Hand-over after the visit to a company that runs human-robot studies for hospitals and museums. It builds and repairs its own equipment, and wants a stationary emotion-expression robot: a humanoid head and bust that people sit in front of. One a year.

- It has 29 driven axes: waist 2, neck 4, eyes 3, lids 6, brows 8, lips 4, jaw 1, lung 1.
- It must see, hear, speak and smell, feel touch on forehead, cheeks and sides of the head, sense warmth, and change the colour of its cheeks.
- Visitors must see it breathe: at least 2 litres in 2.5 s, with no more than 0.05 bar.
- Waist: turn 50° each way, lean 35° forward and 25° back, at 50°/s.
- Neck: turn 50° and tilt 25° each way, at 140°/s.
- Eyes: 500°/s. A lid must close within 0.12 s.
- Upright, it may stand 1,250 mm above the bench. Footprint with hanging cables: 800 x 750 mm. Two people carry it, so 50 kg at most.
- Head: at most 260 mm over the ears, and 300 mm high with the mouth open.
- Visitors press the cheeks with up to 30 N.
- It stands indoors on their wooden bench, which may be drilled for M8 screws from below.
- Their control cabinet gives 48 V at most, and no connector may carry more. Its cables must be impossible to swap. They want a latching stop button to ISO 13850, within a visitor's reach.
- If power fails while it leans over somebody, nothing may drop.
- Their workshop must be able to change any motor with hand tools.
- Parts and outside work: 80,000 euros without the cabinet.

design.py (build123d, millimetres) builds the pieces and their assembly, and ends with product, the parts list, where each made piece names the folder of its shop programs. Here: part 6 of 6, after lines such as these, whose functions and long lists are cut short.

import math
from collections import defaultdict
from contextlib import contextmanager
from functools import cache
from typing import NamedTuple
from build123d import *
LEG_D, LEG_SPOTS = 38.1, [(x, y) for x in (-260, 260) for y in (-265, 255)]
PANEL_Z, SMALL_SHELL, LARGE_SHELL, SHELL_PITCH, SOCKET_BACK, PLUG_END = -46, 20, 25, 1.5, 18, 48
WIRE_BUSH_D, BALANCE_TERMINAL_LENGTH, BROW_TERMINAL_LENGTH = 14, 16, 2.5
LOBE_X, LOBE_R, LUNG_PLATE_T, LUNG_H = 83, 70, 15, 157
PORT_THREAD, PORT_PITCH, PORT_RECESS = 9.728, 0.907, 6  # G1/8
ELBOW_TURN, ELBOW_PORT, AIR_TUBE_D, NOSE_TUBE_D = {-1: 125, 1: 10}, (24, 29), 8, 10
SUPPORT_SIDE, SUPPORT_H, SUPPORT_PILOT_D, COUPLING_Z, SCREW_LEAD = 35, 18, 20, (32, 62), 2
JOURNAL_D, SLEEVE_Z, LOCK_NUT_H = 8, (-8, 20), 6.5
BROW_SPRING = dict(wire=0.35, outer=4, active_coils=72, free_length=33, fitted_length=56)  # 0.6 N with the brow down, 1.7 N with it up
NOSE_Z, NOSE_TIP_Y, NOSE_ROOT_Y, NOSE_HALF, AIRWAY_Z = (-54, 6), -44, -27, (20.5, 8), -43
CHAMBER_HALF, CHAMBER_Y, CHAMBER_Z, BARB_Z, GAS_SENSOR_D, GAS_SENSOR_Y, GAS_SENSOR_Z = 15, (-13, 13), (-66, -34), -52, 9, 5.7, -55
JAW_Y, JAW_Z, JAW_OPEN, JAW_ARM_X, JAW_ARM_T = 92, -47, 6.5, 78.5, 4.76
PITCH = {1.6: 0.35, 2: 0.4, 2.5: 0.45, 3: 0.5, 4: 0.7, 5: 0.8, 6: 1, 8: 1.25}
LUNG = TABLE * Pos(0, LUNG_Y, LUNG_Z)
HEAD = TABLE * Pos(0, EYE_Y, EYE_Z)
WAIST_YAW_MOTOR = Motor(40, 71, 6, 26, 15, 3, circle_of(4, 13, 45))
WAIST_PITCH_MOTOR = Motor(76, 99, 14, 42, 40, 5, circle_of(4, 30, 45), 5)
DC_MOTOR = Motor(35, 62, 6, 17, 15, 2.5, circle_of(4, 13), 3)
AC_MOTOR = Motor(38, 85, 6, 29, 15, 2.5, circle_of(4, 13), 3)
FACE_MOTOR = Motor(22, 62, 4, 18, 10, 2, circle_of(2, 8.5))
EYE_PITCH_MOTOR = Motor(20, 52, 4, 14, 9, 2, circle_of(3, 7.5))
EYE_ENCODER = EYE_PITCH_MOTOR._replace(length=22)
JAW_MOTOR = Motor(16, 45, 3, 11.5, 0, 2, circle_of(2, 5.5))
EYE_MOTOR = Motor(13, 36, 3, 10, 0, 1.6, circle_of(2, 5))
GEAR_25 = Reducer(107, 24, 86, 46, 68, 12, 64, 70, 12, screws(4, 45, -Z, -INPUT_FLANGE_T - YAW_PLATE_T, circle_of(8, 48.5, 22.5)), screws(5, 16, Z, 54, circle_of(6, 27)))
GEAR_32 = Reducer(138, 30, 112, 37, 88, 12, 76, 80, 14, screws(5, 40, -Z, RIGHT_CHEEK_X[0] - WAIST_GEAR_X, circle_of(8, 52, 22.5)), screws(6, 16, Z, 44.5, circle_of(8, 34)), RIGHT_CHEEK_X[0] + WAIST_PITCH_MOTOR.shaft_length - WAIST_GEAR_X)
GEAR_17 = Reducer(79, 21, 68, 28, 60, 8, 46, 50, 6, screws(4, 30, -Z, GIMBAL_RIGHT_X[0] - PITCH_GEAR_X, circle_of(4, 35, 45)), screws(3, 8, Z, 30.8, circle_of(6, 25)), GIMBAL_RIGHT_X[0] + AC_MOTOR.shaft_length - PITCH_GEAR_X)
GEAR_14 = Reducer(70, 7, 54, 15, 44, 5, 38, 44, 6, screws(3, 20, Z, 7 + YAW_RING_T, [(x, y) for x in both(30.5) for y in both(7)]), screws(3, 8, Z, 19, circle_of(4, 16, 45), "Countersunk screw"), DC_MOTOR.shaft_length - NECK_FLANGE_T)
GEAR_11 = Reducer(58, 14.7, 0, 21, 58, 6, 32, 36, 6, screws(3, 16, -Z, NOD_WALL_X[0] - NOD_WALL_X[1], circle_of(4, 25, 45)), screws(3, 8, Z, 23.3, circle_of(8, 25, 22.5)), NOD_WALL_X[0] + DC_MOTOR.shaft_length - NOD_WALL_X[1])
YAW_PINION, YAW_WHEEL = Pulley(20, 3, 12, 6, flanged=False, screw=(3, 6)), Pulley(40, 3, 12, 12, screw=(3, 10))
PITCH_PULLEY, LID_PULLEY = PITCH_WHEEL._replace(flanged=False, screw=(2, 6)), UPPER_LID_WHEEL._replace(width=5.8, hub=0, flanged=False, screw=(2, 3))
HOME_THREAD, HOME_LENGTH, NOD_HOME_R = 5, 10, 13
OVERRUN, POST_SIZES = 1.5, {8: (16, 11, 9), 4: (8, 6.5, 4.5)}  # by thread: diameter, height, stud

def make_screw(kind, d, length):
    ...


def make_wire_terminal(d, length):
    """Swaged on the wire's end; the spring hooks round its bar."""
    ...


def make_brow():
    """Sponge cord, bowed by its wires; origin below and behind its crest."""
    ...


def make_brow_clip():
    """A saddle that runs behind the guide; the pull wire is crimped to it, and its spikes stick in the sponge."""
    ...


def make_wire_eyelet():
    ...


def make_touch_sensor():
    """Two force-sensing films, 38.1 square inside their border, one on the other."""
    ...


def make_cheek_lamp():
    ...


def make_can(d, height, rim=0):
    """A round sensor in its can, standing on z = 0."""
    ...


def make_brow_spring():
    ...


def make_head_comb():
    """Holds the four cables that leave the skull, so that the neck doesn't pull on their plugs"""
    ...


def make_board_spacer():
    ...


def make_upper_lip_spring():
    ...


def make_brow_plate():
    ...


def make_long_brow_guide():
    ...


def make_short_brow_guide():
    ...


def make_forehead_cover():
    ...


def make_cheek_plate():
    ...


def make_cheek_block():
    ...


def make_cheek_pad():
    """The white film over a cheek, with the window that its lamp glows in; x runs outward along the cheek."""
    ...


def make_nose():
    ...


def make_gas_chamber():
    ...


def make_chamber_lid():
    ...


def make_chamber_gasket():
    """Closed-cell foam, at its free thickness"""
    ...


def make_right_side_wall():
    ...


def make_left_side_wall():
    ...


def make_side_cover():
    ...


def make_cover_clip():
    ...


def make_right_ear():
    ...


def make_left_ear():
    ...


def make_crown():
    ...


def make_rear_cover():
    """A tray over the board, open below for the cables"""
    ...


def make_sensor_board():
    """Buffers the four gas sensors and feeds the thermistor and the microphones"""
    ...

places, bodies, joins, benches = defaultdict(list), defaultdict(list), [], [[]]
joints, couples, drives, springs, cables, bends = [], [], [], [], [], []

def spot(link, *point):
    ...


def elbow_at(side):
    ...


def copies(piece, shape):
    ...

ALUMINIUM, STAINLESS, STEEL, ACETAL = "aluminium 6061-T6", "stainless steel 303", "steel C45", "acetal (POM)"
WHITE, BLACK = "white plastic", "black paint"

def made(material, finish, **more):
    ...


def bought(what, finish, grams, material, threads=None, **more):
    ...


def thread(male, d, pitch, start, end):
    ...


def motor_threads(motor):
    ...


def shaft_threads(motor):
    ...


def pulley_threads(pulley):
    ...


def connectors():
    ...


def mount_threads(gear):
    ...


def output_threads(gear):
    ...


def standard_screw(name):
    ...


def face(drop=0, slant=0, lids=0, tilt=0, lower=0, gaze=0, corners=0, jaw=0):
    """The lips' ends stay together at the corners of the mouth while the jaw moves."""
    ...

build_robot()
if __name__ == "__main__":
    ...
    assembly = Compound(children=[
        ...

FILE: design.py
        *copies("Cheek block", make_cheek_block()),  # Cheek block
        *copies("Cheek plate", make_cheek_plate()),  # Cheek plate
        *copies("Nose", make_nose()),  # Nose
        *copies("Gas chamber", make_gas_chamber()),  # Gas chamber
        *copies("Gas sensor", make_can(GAS_SENSOR_D, 7, rim=0.6)),  # Gas sensor
        *copies("Chamber gasket", make_chamber_gasket()),  # Chamber gasket
        *copies("Chamber lid", make_chamber_lid()),  # Chamber lid
        *copies("Cheek pad", make_cheek_pad()),  # Cheek pad
        *copies("Cheek lamp", make_cheek_lamp()),  # Cheek lamp
        *copies("Upper lip spring", make_upper_lip_spring()),  # Upper lip spring
        *copies("Brow spring", make_brow_spring()),  # Brow spring
        *copies("Brow wire terminal", make_wire_terminal(BROW_SPRING["outer"], BROW_TERMINAL_LENGTH)),  # Brow wire terminal
        *copies("Brow plate", make_brow_plate()),  # Brow plate
        *copies("Touch sensor", make_touch_sensor()),  # Touch sensor
        *copies("Thermistor", make_can(11.9, 6)),  # Thermistor
        *copies("Forehead cover", make_forehead_cover()),  # Forehead cover
        *copies("Wire eyelet", make_wire_eyelet()),  # Wire eyelet
        *copies("Brow clip", make_brow_clip()),  # Brow clip
        *copies("Long brow guide", make_long_brow_guide()),  # Long brow guide
        *copies("Short brow guide", make_short_brow_guide()),  # Short brow guide
        *copies("Brow", make_brow()),  # Brow
        *copies("Board spacer", make_board_spacer()),  # Board spacer
        *copies("Sensor board", make_sensor_board()),  # Sensor board
        *copies("Head comb", make_head_comb()),  # Head comb
        *copies("Crown", make_crown()),  # Crown
        *copies("Rear cover", make_rear_cover()),  # Rear cover
        *copies("Left side wall", make_left_side_wall()),  # Left side wall
        *copies("Left ear", make_left_ear()),  # Left ear
        *copies("Microphone", make_can(6.1, 3)),  # Microphone
        *copies("Side cover", make_side_cover()),  # Side cover
        *copies("Cover clip", make_cover_clip()),  # Cover clip
        *copies("Right side wall", make_right_side_wall()),  # Right side wall
        *copies("Right ear", make_right_ear()),  # Right ear
        *copies("Countersunk screw M3x8", make_screw("Countersunk screw", 3, 8)),  # Countersunk screw M3x8
        *copies("Countersunk screw M4x16", make_screw("Countersunk screw", 4, 16)),  # Countersunk screw M4x16
        *copies("Countersunk screw M6x20", make_screw("Countersunk screw", 6, 20)),  # Countersunk screw M6x20
        *copies("Countersunk screw M8x25", make_screw("Countersunk screw", 8, 25)),  # Countersunk screw M8x25
        *copies("Pan screw M2.5x6", make_screw("Pan screw", 2.5, 6)),  # Pan screw M2.5x6
        *copies("Pan screw M3x8", make_screw("Pan screw", 3, 8)),  # Pan screw M3x8
        *copies("Pan screw M4x6", make_screw("Pan screw", 4, 6)),  # Pan screw M4x6
        *copies("Pan screw M4x8", make_screw("Pan screw", 4, 8)),  # Pan screw M4x8
        *copies("Screw M1.6x5", make_screw("Screw", 1.6, 5)),  # Screw M1.6x5
        *copies("Screw M1.6x8", make_screw("Screw", 1.6, 8)),  # Screw M1.6x8
        *copies("Screw M2x8", make_screw("Screw", 2, 8)),  # Screw M2x8
        *copies("Screw M2.5x8", make_screw("Screw", 2.5, 8)),  # Screw M2.5x8
        *copies("Screw M2.5x10", make_screw("Screw", 2.5, 10)),  # Screw M2.5x10
        *copies("Screw M2.5x12", make_screw("Screw", 2.5, 12)),  # Screw M2.5x12
        *copies("Screw M3x6", make_screw("Screw", 3, 6)),  # Screw M3x6
        *copies("Screw M3x8", make_screw("Screw", 3, 8)),  # Screw M3x8
        *copies("Screw M3x10", make_screw("Screw", 3, 10)),  # Screw M3x10
        *copies("Screw M3x12", make_screw("Screw", 3, 12)),  # Screw M3x12
        *copies("Screw M3x16", make_screw("Screw", 3, 16)),  # Screw M3x16
        *copies("Screw M3x20", make_screw("Screw", 3, 20)),  # Screw M3x20
        *copies("Screw M4x12", make_screw("Screw", 4, 12)),  # Screw M4x12
        *copies("Screw M4x16", make_screw("Screw", 4, 16)),  # Screw M4x16
        *copies("Screw M4x20", make_screw("Screw", 4, 20)),  # Screw M4x20
        *copies("Screw M4x30", make_screw("Screw", 4, 30)),  # Screw M4x30
        *copies("Screw M4x35", make_screw("Screw", 4, 35)),  # Screw M4x35
        *copies("Screw M4x45", make_screw("Screw", 4, 45)),  # Screw M4x45
        *copies("Screw M5x12", make_screw("Screw", 5, 12)),  # Screw M5x12
        *copies("Screw M5x16", make_screw("Screw", 5, 16)),  # Screw M5x16
        *copies("Screw M5x30", make_screw("Screw", 5, 30)),  # Screw M5x30
        *copies("Screw M5x40", make_screw("Screw", 5, 40)),  # Screw M5x40
        *copies("Screw M5x55", make_screw("Screw", 5, 55)),  # Screw M5x55
        *copies("Screw M6x16", make_screw("Screw", 6, 16)),  # Screw M6x16
        *copies("Screw M6x20", make_screw("Screw", 6, 20)),  # Screw M6x20
        *copies("Screw M6x25", make_screw("Screw", 6, 25)),  # Screw M6x25
        *copies("Set screw M2x3", make_screw("Set screw", 2, 3)),  # Set screw M2x3
        *copies("Set screw M2x6", make_screw("Set screw", 2, 6)),  # Set screw M2x6
        *copies("Set screw M2x10", make_screw("Set screw", 2, 10)),  # Set screw M2x10
        *copies("Set screw M2.5x5", make_screw("Set screw", 2.5, 5)),  # Set screw M2.5x5
        *copies("Set screw M3x6", make_screw("Set screw", 3, 6)),  # Set screw M3x6
        *copies("Set screw M3x10", make_screw("Set screw", 3, 10)),  # Set screw M3x10
        *copies("Tapping screw 2.2x6.5", make_screw("Tapping screw", 2.2, 6.5)),  # Tapping screw 2.2x6.5
        *copies("Tapping screw 2.2x9.5", make_screw("Tapping screw", 2.2, 9.5)),  # Tapping screw 2.2x9.5
        *copies("Tapping screw 2.9x16", make_screw("Tapping screw", 2.9, 16)),  # Tapping screw 2.9x16
        *copies("Tapping screw 2.9x25", make_screw("Tapping screw", 2.9, 25)),  # Tapping screw 2.9x25
    ])

    pieces = {
        "Table plate": made(ALUMINIUM, "aluminium"),
        "Home sensor": bought("reflective photo-interrupter M5, 5 V 20 mA, range 20 mm", BLACK, 2, "brass C360", [thread(True, HOME_THREAD, PITCH[HOME_THREAD], 0, -4.5)]),
        "Leg": made(ALUMINIUM, "aluminium"),
        "Table rail": made(ALUMINIUM, "aluminium"),
        "Socket panel": made(ALUMINIUM, "aluminium"),
        "Stop button": bought("latching emergency stop button M20, two break contacts 24 V", "#c0281e plastic", 30, "ABS", [thread(True, SMALL_SHELL, SHELL_PITCH, 0, -12)]),
        "Stop plate": made(ALUMINIUM, "#f2c500 paint"),
        **{f"Stop post M{d}x{stud:g}": bought(f"stop post {outside} x {height:g} with urethane sleeve and hexagon socket, stud M{d}", "black rubber", grams, STEEL, [thread(True, d, PITCH[d], 0, -stud)]) for (d, (outside, height, stud)), grams in zip(POST_SIZES.items(), (15, 2.2))},
        **connectors(),
        "Earth lug": bought("crimp ring terminal M4, toothed, for 1.5 mm2 wire", "steel", 0.8, "copper"),
        "Yaw housing": made(ALUMINIUM, "aluminium"),
        "Circular spline 25": bought("strain wave reducer unit, size 25, 100:1, with crossed roller bearing and input shaft", BLACK, 900, STEEL),
        "Flexspline 25": bought("strain wave reducer unit, size 25, 100:1, with crossed roller bearing and input shaft", "steel", 380, STEEL, output_threads(GEAR_25)),
        "Wave generator 25": bought("strain wave reducer unit, size 25, 100:1, with crossed roller bearing and input shaft", "steel", 220, STEEL),
        "Yaw shaft": made("aluminium 7075-T6", "aluminium"),
        "Input housing": made(ALUMINIUM, "aluminium"),
        "Input spacer": made(ALUMINIUM, "aluminium"),
        "Bearing 6801 outer ring": bought("sealed ball bearing 6801, 12 x 21 x 5", "steel", 4.2, STEEL),
        "Bearing 6801 inner ring": bought("sealed ball bearing 6801, 12 x 21 x 5", "steel", 2.1, STEEL),
        "Yaw motor plate": made(ALUMINIUM, "aluminium"),
        "Belt guard": made("PA12", WHITE),
        "Waist yaw motor": bought("DC servo motor 40 mm 48 V 150 W with encoder", BLACK, 480, STEEL, motor_threads(WAIST_YAW_MOTOR)),
        "Waist yaw motor shaft": bought("DC servo motor 40 mm 48 V 150 W with encoder", "steel", 11, STEEL),
        "Yaw wheel": bought("timing pulley, flanged, 40 teeth, 3 mm pitch, D bore 12", "aluminium", 34, ALUMINIUM, pulley_threads(YAW_WHEEL)),
        "Yaw pinion": bought("timing pulley, plain, 20 teeth, 3 mm pitch, D bore 6", "aluminium", 7.5, ALUMINIUM, pulley_threads(YAW_PINION)),
        "Yaw belt": bought("timing belt, 3 mm pitch, 291 x 9", "black rubber", 5, "rubber"),
        "Bearing 6808 outer ring": bought("ball bearing 6808, 40 x 52 x 7", "steel", 24, STEEL),
        "Bearing 6808 inner ring": bought("ball bearing 6808, 40 x 52 x 7", "steel", 12, STEEL),
        "Waist base": made(ALUMINIUM, "aluminium"),
        "Clamp ring": made(ALUMINIUM, "black paint"),
        "Right cheek": made(ALUMINIUM, "aluminium"),
        "Waist pitch motor": bought("servo motor 76 mm 48 V 400 W with power-off brake and encoder", BLACK, 1700, STEEL, motor_threads(WAIST_PITCH_MOTOR)),
        "Waist pitch motor shaft": bought("servo motor 76 mm 48 V 400 W with power-off brake and encoder", "steel", 95, STEEL, shaft_threads(WAIST_PITCH_MOTOR)),
        "Waist brake": bought("servo motor 76 mm 48 V 400 W with power-off brake and encoder", "aluminium", 520, STEEL),
        "Waist encoder": bought("servo motor 76 mm 48 V 400 W with power-off brake and encoder", BLACK, 180, "ABS"),
        "Brake plug": bought("servo motor 76 mm 48 V 400 W with power-off brake and encoder", BLACK, 1.2, "ABS"),
        "Waist bridge": made(ALUMINIUM, "aluminium"),
        "Wire anchor": made(ALUMINIUM, "black paint"),
        "Rope thimble": made(ALUMINIUM, "black paint"),
        "Waist adapter": made(ALUMINIUM, "aluminium"),
        "Circular spline 32": bought("strain wave reducer unit, size 32, 100:1, with crossed roller bearing", BLACK, 2000, STEEL, mount_threads(GEAR_32)),
        "Flexspline 32": bought("strain wave reducer unit, size 32, 100:1, with crossed roller bearing", "steel", 700, STEEL, output_threads(GEAR_32)),
        "Wave generator 32": bought("strain wave reducer unit, size 32, 100:1, with crossed roller bearing", "steel", 450, STEEL),
        "Left cheek": made(ALUMINIUM, "aluminium"),
        "Bearing 6002 outer ring": {"bought": "BEARING 6002"},
        "Bearing 6002 inner ring": {"bought": "BEARING 6002"},
        "Right arm": made(ALUMINIUM, "aluminium"),
        "Left arm": made(ALUMINIUM, "aluminium"),
        "Waist pivot": made(STAINLESS, "stainless steel"),
        "Cradle plate": made(ALUMINIUM, "aluminium"),
        "Wire bush": made(ACETAL, WHITE),
        "Spine": made(ALUMINIUM, "aluminium"),
        "Spring rod": made(STAINLESS, "stainless steel"),
        "Balance spring": made("stainless steel 304", "stainless steel"),
        "Balance wire terminal": bought("swaged T terminal for 1 mm wire rope", "steel", 3.4, STEEL),
        "Air tee": bought("push-in reducing tee for 10, 8 and 8 mm tube, with mounting lug", "black plastic", 12, "PBT-GF30"),
        "Cable comb": made("PA12", "black plastic"),
        "Lower lung plate": made(ACETAL, WHITE),
        "Short bush": made(ACETAL, "dark grey plastic"),
        "Circlip": bought("circlip DIN 471 22 x 1.2", "blackened steel", 1.6, "spring steel", flexible=True),
        "Long bush": made(ACETAL, "dark grey plastic"),
        "Screw frame": made(ALUMINIUM, "aluminium"),
        "Support block": bought("ball screw support bearing unit, 8 mm, flanged", "blackened steel", 130, STEEL),
        "Support sleeve": bought("ball screw support bearing unit, 8 mm, flanged", "steel", 25, STEEL),
        "Lock nut": bought("bearing lock nut M8 x 1", "blackened steel", 6, STEEL, [thread(False, JOURNAL_D, 1, 0, LOCK_NUT_H)]),
        "Ball screw": bought("ball screw 10 x 2 with flanged nut", "steel", 135, STEEL, [thread(True, JOURNAL_D, 1, COUPLING_Z[0] - 2, SLEEVE_Z[1] - 2)]),
        "Ball nut": bought("ball screw 10 x 2 with flanged nut", "blackened steel", 115, STEEL),
        "Crossbar": made(ALUMINIUM, "aluminium"),
        "End block": made(ALUMINIUM, "aluminium"),
        "Bearing 686 outer ring": {"bought": "BEARING 686"},
        "Bearing 686 inner ring": {"bought": "BEARING 686"},
        "Coupling": bought("slit clamp coupling 20 x 30, bores 6", "aluminium", 21, ALUMINIUM),
        "Motor stand": made(ALUMINIUM, "aluminium"),
        "DC motor": bought("DC servo motor 35 mm 48 V 60 W with encoder", BLACK, 290, STEEL, motor_threads(DC_MOTOR)),
        "DC motor shaft": bought("DC servo motor 35 mm 48 V 60 W with encoder", "steel", 9, STEEL, shaft_threads(DC_MOTOR)),
        "Piston": made(ALUMINIUM, "aluminium"),
        "Piston ring": {"bought": "ORING 117x2"},
        "Piston rod": made(ALUMINIUM, "aluminium"),
        "Cylinder": made("acrylic", "clear"),
        "Tie rod": made(ALUMINIUM, "aluminium"),
        "Upper lung plate": made(ACETAL, WHITE),
        "Cylinder seal": {"bought": "ORING 122x2", "material": "silicone"},  # 40 Shore A, so that it doesn't bow the plate between the tie rods
        "Elbow nipple": bought("push-in elbow G1/8 for 8 mm tube", "brass", 17, "brass C360", [thread(True, PORT_THREAD, PORT_PITCH, 0, -7)]),
        "Elbow body": bought("push-in elbow G1/8 for 8 mm tube", "black plastic", 9, "PBT-GF30"),
        "Chest foot": made(ALUMINIUM, "aluminium"),
        "Neck post": made(ALUMINIUM, "aluminium"),
        "Roll plate": made(ALUMINIUM, "aluminium"),
        "Circular spline 17": bought("strain wave reducer unit, size 17, 100:1, with crossed roller bearing", BLACK, 420, STEEL, mount_threads(GEAR_17)),
        "Flexspline 17": bought("strain wave reducer unit, size 17, 100:1, with crossed roller bearing", "steel", 180, STEEL, output_threads(GEAR_17)),
        "Wave generator 17": bought("strain wave reducer unit, size 17, 100:1, with crossed roller bearing", "steel", 80, STEEL),
        "Gimbal rear": made(ALUMINIUM, "aluminium"),
        "Dowel": {"bought": "ISO2338 3x8"},
        "Gimbal right": made(ALUMINIUM, "aluminium"),
        "AC motor": bought("AC servo motor 38 mm 48 V 50 W with encoder", BLACK, 420, STEEL, motor_threads(AC_MOTOR)),
        "AC motor shaft": bought("AC servo motor 38 mm 48 V 50 W with encoder", "steel", 14, STEEL, shaft_threads(AC_MOTOR)),
        "Pitch adapter": made(ALUMINIUM, "aluminium"),
        "Gimbal left": made(ALUMINIUM, "aluminium"),
        "Neck pivot": made(STAINLESS, "stainless steel"),
        "Gimbal front": made(ALUMINIUM, "aluminium"),
        "Right pitch plate": made(ALUMINIUM, "aluminium"),
        "Left pitch plate": made(ALUMINIUM, "aluminium"),
        "Bearing 688 outer ring": {"bought": "BEARING 688"},
        "Bearing 688 inner ring": {"bought": "BEARING 688"},
        "Step bar": made(ALUMINIUM, "aluminium"),
        "Neck bracket": made(ALUMINIUM, "aluminium"),
        "Neck flange": made(ALUMINIUM, "aluminium"),
        "Yaw stop ring": made(ALUMINIUM, "aluminium"),
        "Circular spline 14": bought("strain wave reducer unit, size 14, 100:1, with crossed roller bearing", BLACK, 150, STEEL),
        "Flexspline 14": bought("strain wave reducer unit, size 14, 100:1, with crossed roller bearing", "steel", 60, STEEL, output_threads(GEAR_14)),
        "Wave generator 14": bought("strain wave reducer unit, size 14, 100:1, with crossed roller bearing", "steel", 35, STEEL),
        "Nod bracket": made(ALUMINIUM, "aluminium"),
        "Circular spline 11": bought("strain wave reducer unit, size 11, 100:1, with crossed roller bearing", BLACK, 130, STEEL, mount_threads(GEAR_11)),
        "Flexspline 11": bought("strain wave reducer unit, size 11, 100:1, with crossed roller bearing", "steel", 80, STEEL, output_threads(GEAR_11)),
        "Wave generator 11": bought("strain wave reducer unit, size 11, 100:1, with crossed roller bearing", "steel", 30, STEEL),
        "Nod arm": made(ALUMINIUM, "aluminium"),
        "Chest plate": made(ALUMINIUM, "aluminium"),
        "Lower beam": made(ALUMINIUM, "aluminium"),
        "Grille": made("aluminium 5052-H32", "black paint"),
        "Upper beam": made(ALUMINIUM, "aluminium"),
        "Box side": made(ALUMINIUM, "aluminium"),
        "Left sheath holder": made(ALUMINIUM, "aluminium"),
        "Sheath ferrule": bought("crimp ferrule 2.5 x 10 for 1.8 mm sheath", "brass", 0.2, "brass C260"),
        "Face motor": bought("DC gear motor 22 mm 24 V 3 W, planetary 53:1, with encoder", BLACK, 95, STEEL, motor_threads(FACE_MOTOR)),
        "Face motor shaft": bought("DC gear motor 22 mm 24 V 3 W, planetary 53:1, with encoder", "steel", 4, STEEL),
        "Spool": made(ALUMINIUM, "aluminium"),
        "Right sheath holder": made(ALUMINIUM, "aluminium"),
        "Left shoulder cap": made("PA12", WHITE),
        "Right shoulder cap": made("PA12", WHITE),
        "Rear beam": made(ALUMINIUM, "aluminium"),
        "Junction block": bought("keyed 64-way plug and socket block, 125 V 2 A a contact", "grey plastic", 13, "PBT-GF30"),
        "Box lid": made(ALUMINIUM, "aluminium"),
        "Right skull plate": made(ALUMINIUM, "aluminium"),
        "Bearing 684 outer ring": {"bought": "BEARING 684"},
        "Bearing 684 inner ring": {"bought": "BEARING 684"},
        "Bearing 683 outer ring": {"bought": "BEARING 683"},
        "Bearing 683 inner ring": {"bought": "BEARING 683"},
        "Jaw pin": made(STAINLESS, "stainless steel"),
        "Eye pitch actuator": bought("DC servo actuator 20 mm 24 V 4 W, strain wave 50:1, with encoder", BLACK, 70, STEEL, motor_threads(EYE_PITCH_MOTOR)),
        "Eye pitch actuator shaft": bought("DC servo actuator 20 mm 24 V 4 W, strain wave 50:1, with encoder", "steel", 3, STEEL),
        "Skull rear": made(ALUMINIUM, "aluminium"),
        "Lamp inverter": bought("potted, isolated inverter for electroluminescent sheets, 12 V 1 W, four outputs limited to 2 mA", "black plastic", 7, "PBT-GF30"),
        "Skull tie": made(ALUMINIUM, "aluminium"),
        "Eye floor": made(ALUMINIUM, "black paint"),
        "Eye motor": bought("DC gear motor 13 mm 24 V 2.5 W, planetary 67:1, with encoder", BLACK, 24, STEEL, motor_threads(EYE_MOTOR)),
        "Eye motor shaft": bought("DC gear motor 13 mm 24 V 2.5 W, planetary 67:1, with encoder", "steel", 1.3, STEEL),
        "Eye spool": made(ALUMINIUM, "aluminium"),
        "Eye pivot": made(STAINLESS, "stainless steel"),
        "Eye spacer": made(ALUMINIUM, "aluminium"),
        "Eye spring": bought("torsion spring 0.5 x 10, 5 coils, fitted wound up by 150 degrees", "steel", 0.3, "spring steel", flexible=True),
        "Eyeball": made(ACETAL, WHITE),
        "Camera": bought("colour CCD pencil camera 12 mm, 12 V 1 W, with lens", BLACK, 10, ALUMINIUM),
        "Middle plate": made(ALUMINIUM, "black paint"),
        "Bearing 682 outer ring": bought("ball bearing 682, 2 x 5 x 1.5", "steel", 0.1, STEEL),
        "Bearing 682 inner ring": bought("ball bearing 682, 2 x 5 x 1.5", "steel", 0.04, STEEL),
        "Left inner plate": made(ALUMINIUM, "black paint"),
        "Lid shaft": made(STAINLESS, "stainless steel"),
        "Upper lid wheel": bought("timing pulley, flanged, 16 teeth, 2 mm pitch, D bore 3", "aluminium", 1.2, ALUMINIUM),
        "Lid pulley": bought("timing pulley, plain, 16 teeth, 2 mm pitch, D bore 3", "aluminium", 1.1, ALUMINIUM, pulley_threads(LID_PULLEY)),
        "Upper lid belt": bought("timing belt, 2 mm pitch, 128 x 3", "black rubber", 0.6, "rubber"),
        "Lid carrier": made(ALUMINIUM, "black paint"),
        "Tilt motor": bought("DC gear motor 8 mm 12 V 0.5 W, planetary 64:1, with encoder", BLACK, 7, STEEL),
        "Tilt motor shaft": bought("DC gear motor 8 mm 12 V 0.5 W, planetary 64:1, with encoder", "steel", 0.4, STEEL),
        "Left lid frame": made("aluminium 7075-T6", "aluminium"),
        "Left upper lid": made("resin", WHITE),
        "Lash": bought("false eyelash strip", "grey plastic", 0.06, "PA6", flexible=True),
        "Left outer plate": made(ALUMINIUM, "black paint"),
        "Trunnion": made(STAINLESS, "stainless steel"),
        "Left lid arm": made("aluminium 7075-T6", "aluminium"),
        "Lower lid wheel": bought("timing pulley, flanged, 20 teeth, 2 mm pitch, bore 7", "aluminium", 1.4, ALUMINIUM),
        "Lower lid belt": bought("timing belt, 2 mm pitch, 134 x 4", "black rubber", 0.6, "rubber"),
        "Left lower lid": made("PA12", WHITE),
        "Right inner plate": made(ALUMINIUM, "black paint"),
        "Right lid frame": made("aluminium 7075-T6", "aluminium"),
        "Right upper lid": made("resin", WHITE),
        "Right outer plate": made(ALUMINIUM, "black paint"),
        "Right lid arm": made("aluminium 7075-T6", "aluminium"),
        "Right lower lid": made("PA12", WHITE),
        "Left skull plate": made(ALUMINIUM, "aluminium"),
        "Short-range home sensor": bought("reflective photo-interrupter M5, 5 V 20 mA, range 10 mm", BLACK, 2, "brass C360", [thread(True, HOME_THREAD, PITCH[HOME_THREAD], 0, -4.5)]),
        "Eye encoder": bought("absolute shaft encoder 20 mm 5 V", BLACK, 20, STEEL, motor_threads(EYE_ENCODER)),
        "Eye encoder shaft": bought("absolute shaft encoder 20 mm 5 V", "steel", 2, STEEL),
        "Jaw motor": bought("DC gear motor 16 mm 24 V 3 W, planetary 157:1, with encoder", BLACK, 42, STEEL, motor_threads(JAW_MOTOR)),
        "Jaw motor shaft": bought("DC gear motor 16 mm 24 V 3 W, planetary 157:1, with encoder", "steel", 1.5, STEEL),
        "Pitch wheel": bought("timing pulley, flanged, 30 teeth, 2 mm pitch, D bore 4", "aluminium", 5.5, ALUMINIUM),
        "Pitch pulley": bought("timing pulley, plain, 30 teeth, 2 mm pitch, D bore 4", "aluminium", 5.2, ALUMINIUM, pulley_threads(PITCH_PULLEY)),
        "Pitch belt": bought("timing belt, 2 mm pitch, 208 x 6", "black rubber", 1.5, "rubber"),
        "Jaw arm": made(ALUMINIUM, "aluminium"),
        "Chin": made("PA12", WHITE),
        "Speaker": bought("loudspeaker 28 mm 8 ohm 1 W", BLACK, 8, STEEL),
        "Lower lip spring": made("stainless spring steel 301", "stainless steel", flexible=True),
        "Lip tie": bought("stainless binding wire 0.4", "steel", 0.08, "stainless steel 304", flexible=True),
        "Lip ferrule": bought("wire end ferrule 4.4 x 3", "steel", 0.25, STEEL),
        "Cheek block": made(ALUMINIUM, "aluminium"),
        "Cheek plate": made("PA12", WHITE),
        "Nose": made("resin", WHITE),
        "Gas chamber": made("PA12", WHITE),
        "Gas sensor": bought("semiconductor gas sensor TO-5, 5 V 0.2 W", "steel", 1.2, STEEL),
        "Chamber gasket": made("foam", "black rubber"),
        "Chamber lid": made("ABS", WHITE),
        "Cheek pad": made("ABS", WHITE),
        "Cheek lamp": bought("red and blue electroluminescent sheets 100 V 0.2 W, sealed in clear insulating film, on two force-sensing films", "#e3bfd2 plastic", 0.7, "PET"),
        "Upper lip spring": made("stainless spring steel 301", "stainless steel", flexible=True),
        "Brow spring": made("stainless steel 304", "stainless steel"),
        "Brow wire terminal": bought("crimped T terminal for 0.3 mm wire", "steel", 0.013, STEEL),
        "Brow plate": made("PA12", WHITE),
        "Touch sensor": bought("two force-sensing resistors 38.1 mm square, stacked, 5 V", "beige plastic", 2, "PET"),
        "Thermistor": bought("NTC thermistor 10k in a 12 mm holder", BLACK, 0.8, "ABS"),
        "Forehead cover": made("PA12", WHITE),
        "Wire eyelet": bought("polished ceramic wire eyelet 2.5 x 2.5, bore 1.2", WHITE, 0.03, "ceramic"),
        "Brow clip": bought("crimp saddle with spikes for 0.3 mm wire", "blackened steel", 0.1, STEEL),
        "Long brow guide": made("stainless spring steel 301", "stainless steel"),
        "Short brow guide": made("stainless spring steel 301", "stainless steel"),
        "Brow": bought("EPDM sponge cord 10 mm, cut to 70", "#1c1c1c rubber", 0.8, "foam"),
        "Board spacer": made(ALUMINIUM, "aluminium"),
        "Sensor board": made("FR4", "green plastic"),
        "Head comb": made("PA12", "black plastic"),
        "Crown": made("PA12", WHITE),
        "Rear cover": made("PA12", WHITE),
        "Left side wall": made("PA12", WHITE),
        "Left ear": made("resin", WHITE),
        "Microphone": bought("electret condenser microphone 6 mm, 5 V", BLACK, 0.3, ALUMINIUM),
        "Side cover": made("ABS", WHITE),
        "Cover clip": made("PA12", WHITE),
        "Right side wall": made("PA12", WHITE),
        "Right ear": made("resin", WHITE),
    }
    pieces.update({name: standard_screw(name) for name in places if name not in pieces})
    for name, entry in pieces.items():
        if "bought" not in entry:
            entry["folder"] = name.lower().replace(" ", "_")

    product = {
        "name": "WE-4 emotion expression humanoid head robot",
        "yearly": 1,
        "pieces": pieces,
        "bodies": bodies,
        "joins": joins,
        "joints": joints,
        "couples": couples,
        "drives": drives,
        "springs": springs,
        "bends": bends,
        # The supplies, each behind its own fuse, and the drivers, which limit the current, stand in the cabinet. Its cables plug
        # into the backs of the nine differently keyed sockets under the table; the frame is earthed by a lug of its own (yaw socket).
        #   48 V 20 A, through the contactor that the stop button opens, to seven servo drivers:
        #     waist yaw 6 A peak (yaw socket); waist pitch 15 A (waist socket); upper neck pitch and neck yaw, 3 A each (neck socket);
        #     neck roll and lower neck pitch, 4 A each (gimbal socket); lung 3 A (lung socket). The neck has no brakes: when the
        #     contactor opens, its motors are shorted and the head sinks slowly on to the stop posts
        #   24 V 10 A, through the same contactor, to twenty drivers of 0.5 A: eye pitch, eye yaws, lids and jaw by the head's
        #     junction block (head socket, 53 contacts in use); brows and lips by the motor box's (face socket, 50 in use).
        #     Its brake output, 0.4 A, frees the waist pitch brake (waist socket)
        #   12 V 2 A, behind the contactor: the two lid tilt drivers, and the inverter in the skull, whose two switched inputs light
        #     the cheeks red or blue (head socket); its 100 V stay in two double-insulated leads. Before it: the cameras (camera socket)
        #   5 V 3 A, always on: each encoder, by its motor's cable to a counter input; the seven home sensors, by the encoders' cables
        #     to digital inputs; the sensor board (sensor socket), which takes gas sensors, thermistor and the fourteen touch films
        #     to analogue inputs, and the microphones to the sound card, whose output reaches the speaker (head socket)
        #   The eye pitch has an absolute encoder, and the eyes find their yaw by sighting a target. The face's other axes are zeroed
        #     once on the neutral face; a battery in the cabinet keeps their encoders and counters alive
        #   The stop button's two break contacts lie in the contactor's coil circuit (yaw socket)
        #   The controller holds the neck's roll within 12 degrees while the head is turned or pitched past 15, clear of the shoulder caps
        "cables": cables,
        "order": benches[0],
        "show": [
            {"move": {**face(drop=6, gaze=25), "waist yaw": 35, "neck yaw": 30, "eye pitch": -5, "lung": -25}, "seconds": 1.2},  # turns to a target and breathes in
            {"move": {**face(drop=9, slant=14, lids=12, lower=-8, corners=-4, jaw=-3), "waist yaw": 0, "neck yaw": 0, "eye pitch": 0, "waist pitch": 20, "lower neck pitch": 15, "upper neck pitch": -20, "lung": 15}, "seconds": 1.2},  # anger
            {"move": {**face(lids=-12, lower=4, jaw=3.5), "waist pitch": -15, "lower neck pitch": -15, "upper neck pitch": 12, "lung": -18}, "seconds": 1},  # surprise
            {"move": {**face(drop=6, slant=-12, lids=20, tilt=-6, gaze=-20, corners=-10, jaw=-2), "waist yaw": -30, "neck yaw": -30, "waist pitch": 8, "lower neck pitch": 10, "neck roll": 12, "eye pitch": 4, "lung": 28}, "seconds": 1.4},  # sadness
            {"move": {**face(lids=50, lower=-5), "waist yaw": 0, "neck yaw": 0, "waist pitch": 0, "lower neck pitch": 0, "upper neck pitch": 0, "neck roll": -12, "eye pitch": 0, "lung": 14}, "seconds": 1},  # a blink
            {"move": {**face(corners=10, jaw=-JAW_OPEN), "neck roll": 0, "lung": 0}, "seconds": 0.7},  # a smile with the mouth shut
        ],
        # The waist's peak torque could rock the loose stand, so its legs are bolted to the bench
        "stands": False,
        "mounted": [f"Leg-{k + 1}" for k in range(len(LEG_SPOTS))],
        "spec": {
            "grams": 43000,
            "volts": 48,
            "flows": [
                {"of": "air", "bar": 0.05, "in": spot(HEAD, 5, -28, NOSE_Z[0] + 1), "out": spot(HEAD, 0, CHAMBER_Y[1] + 11, BARB_Z), "bore": 5},  # from a nostril past the gas sensors
                {"of": "air", "bar": 0.05, "in": spot(elbow_at(1), ELBOW_PORT[0] - 2, 0, ELBOW_PORT[1]), "out": spot(LUNG, LOBE_X + 30, 0, LUNG_H - 10), "bore": 5},  # and into a cylinder
            ],
        },
    }
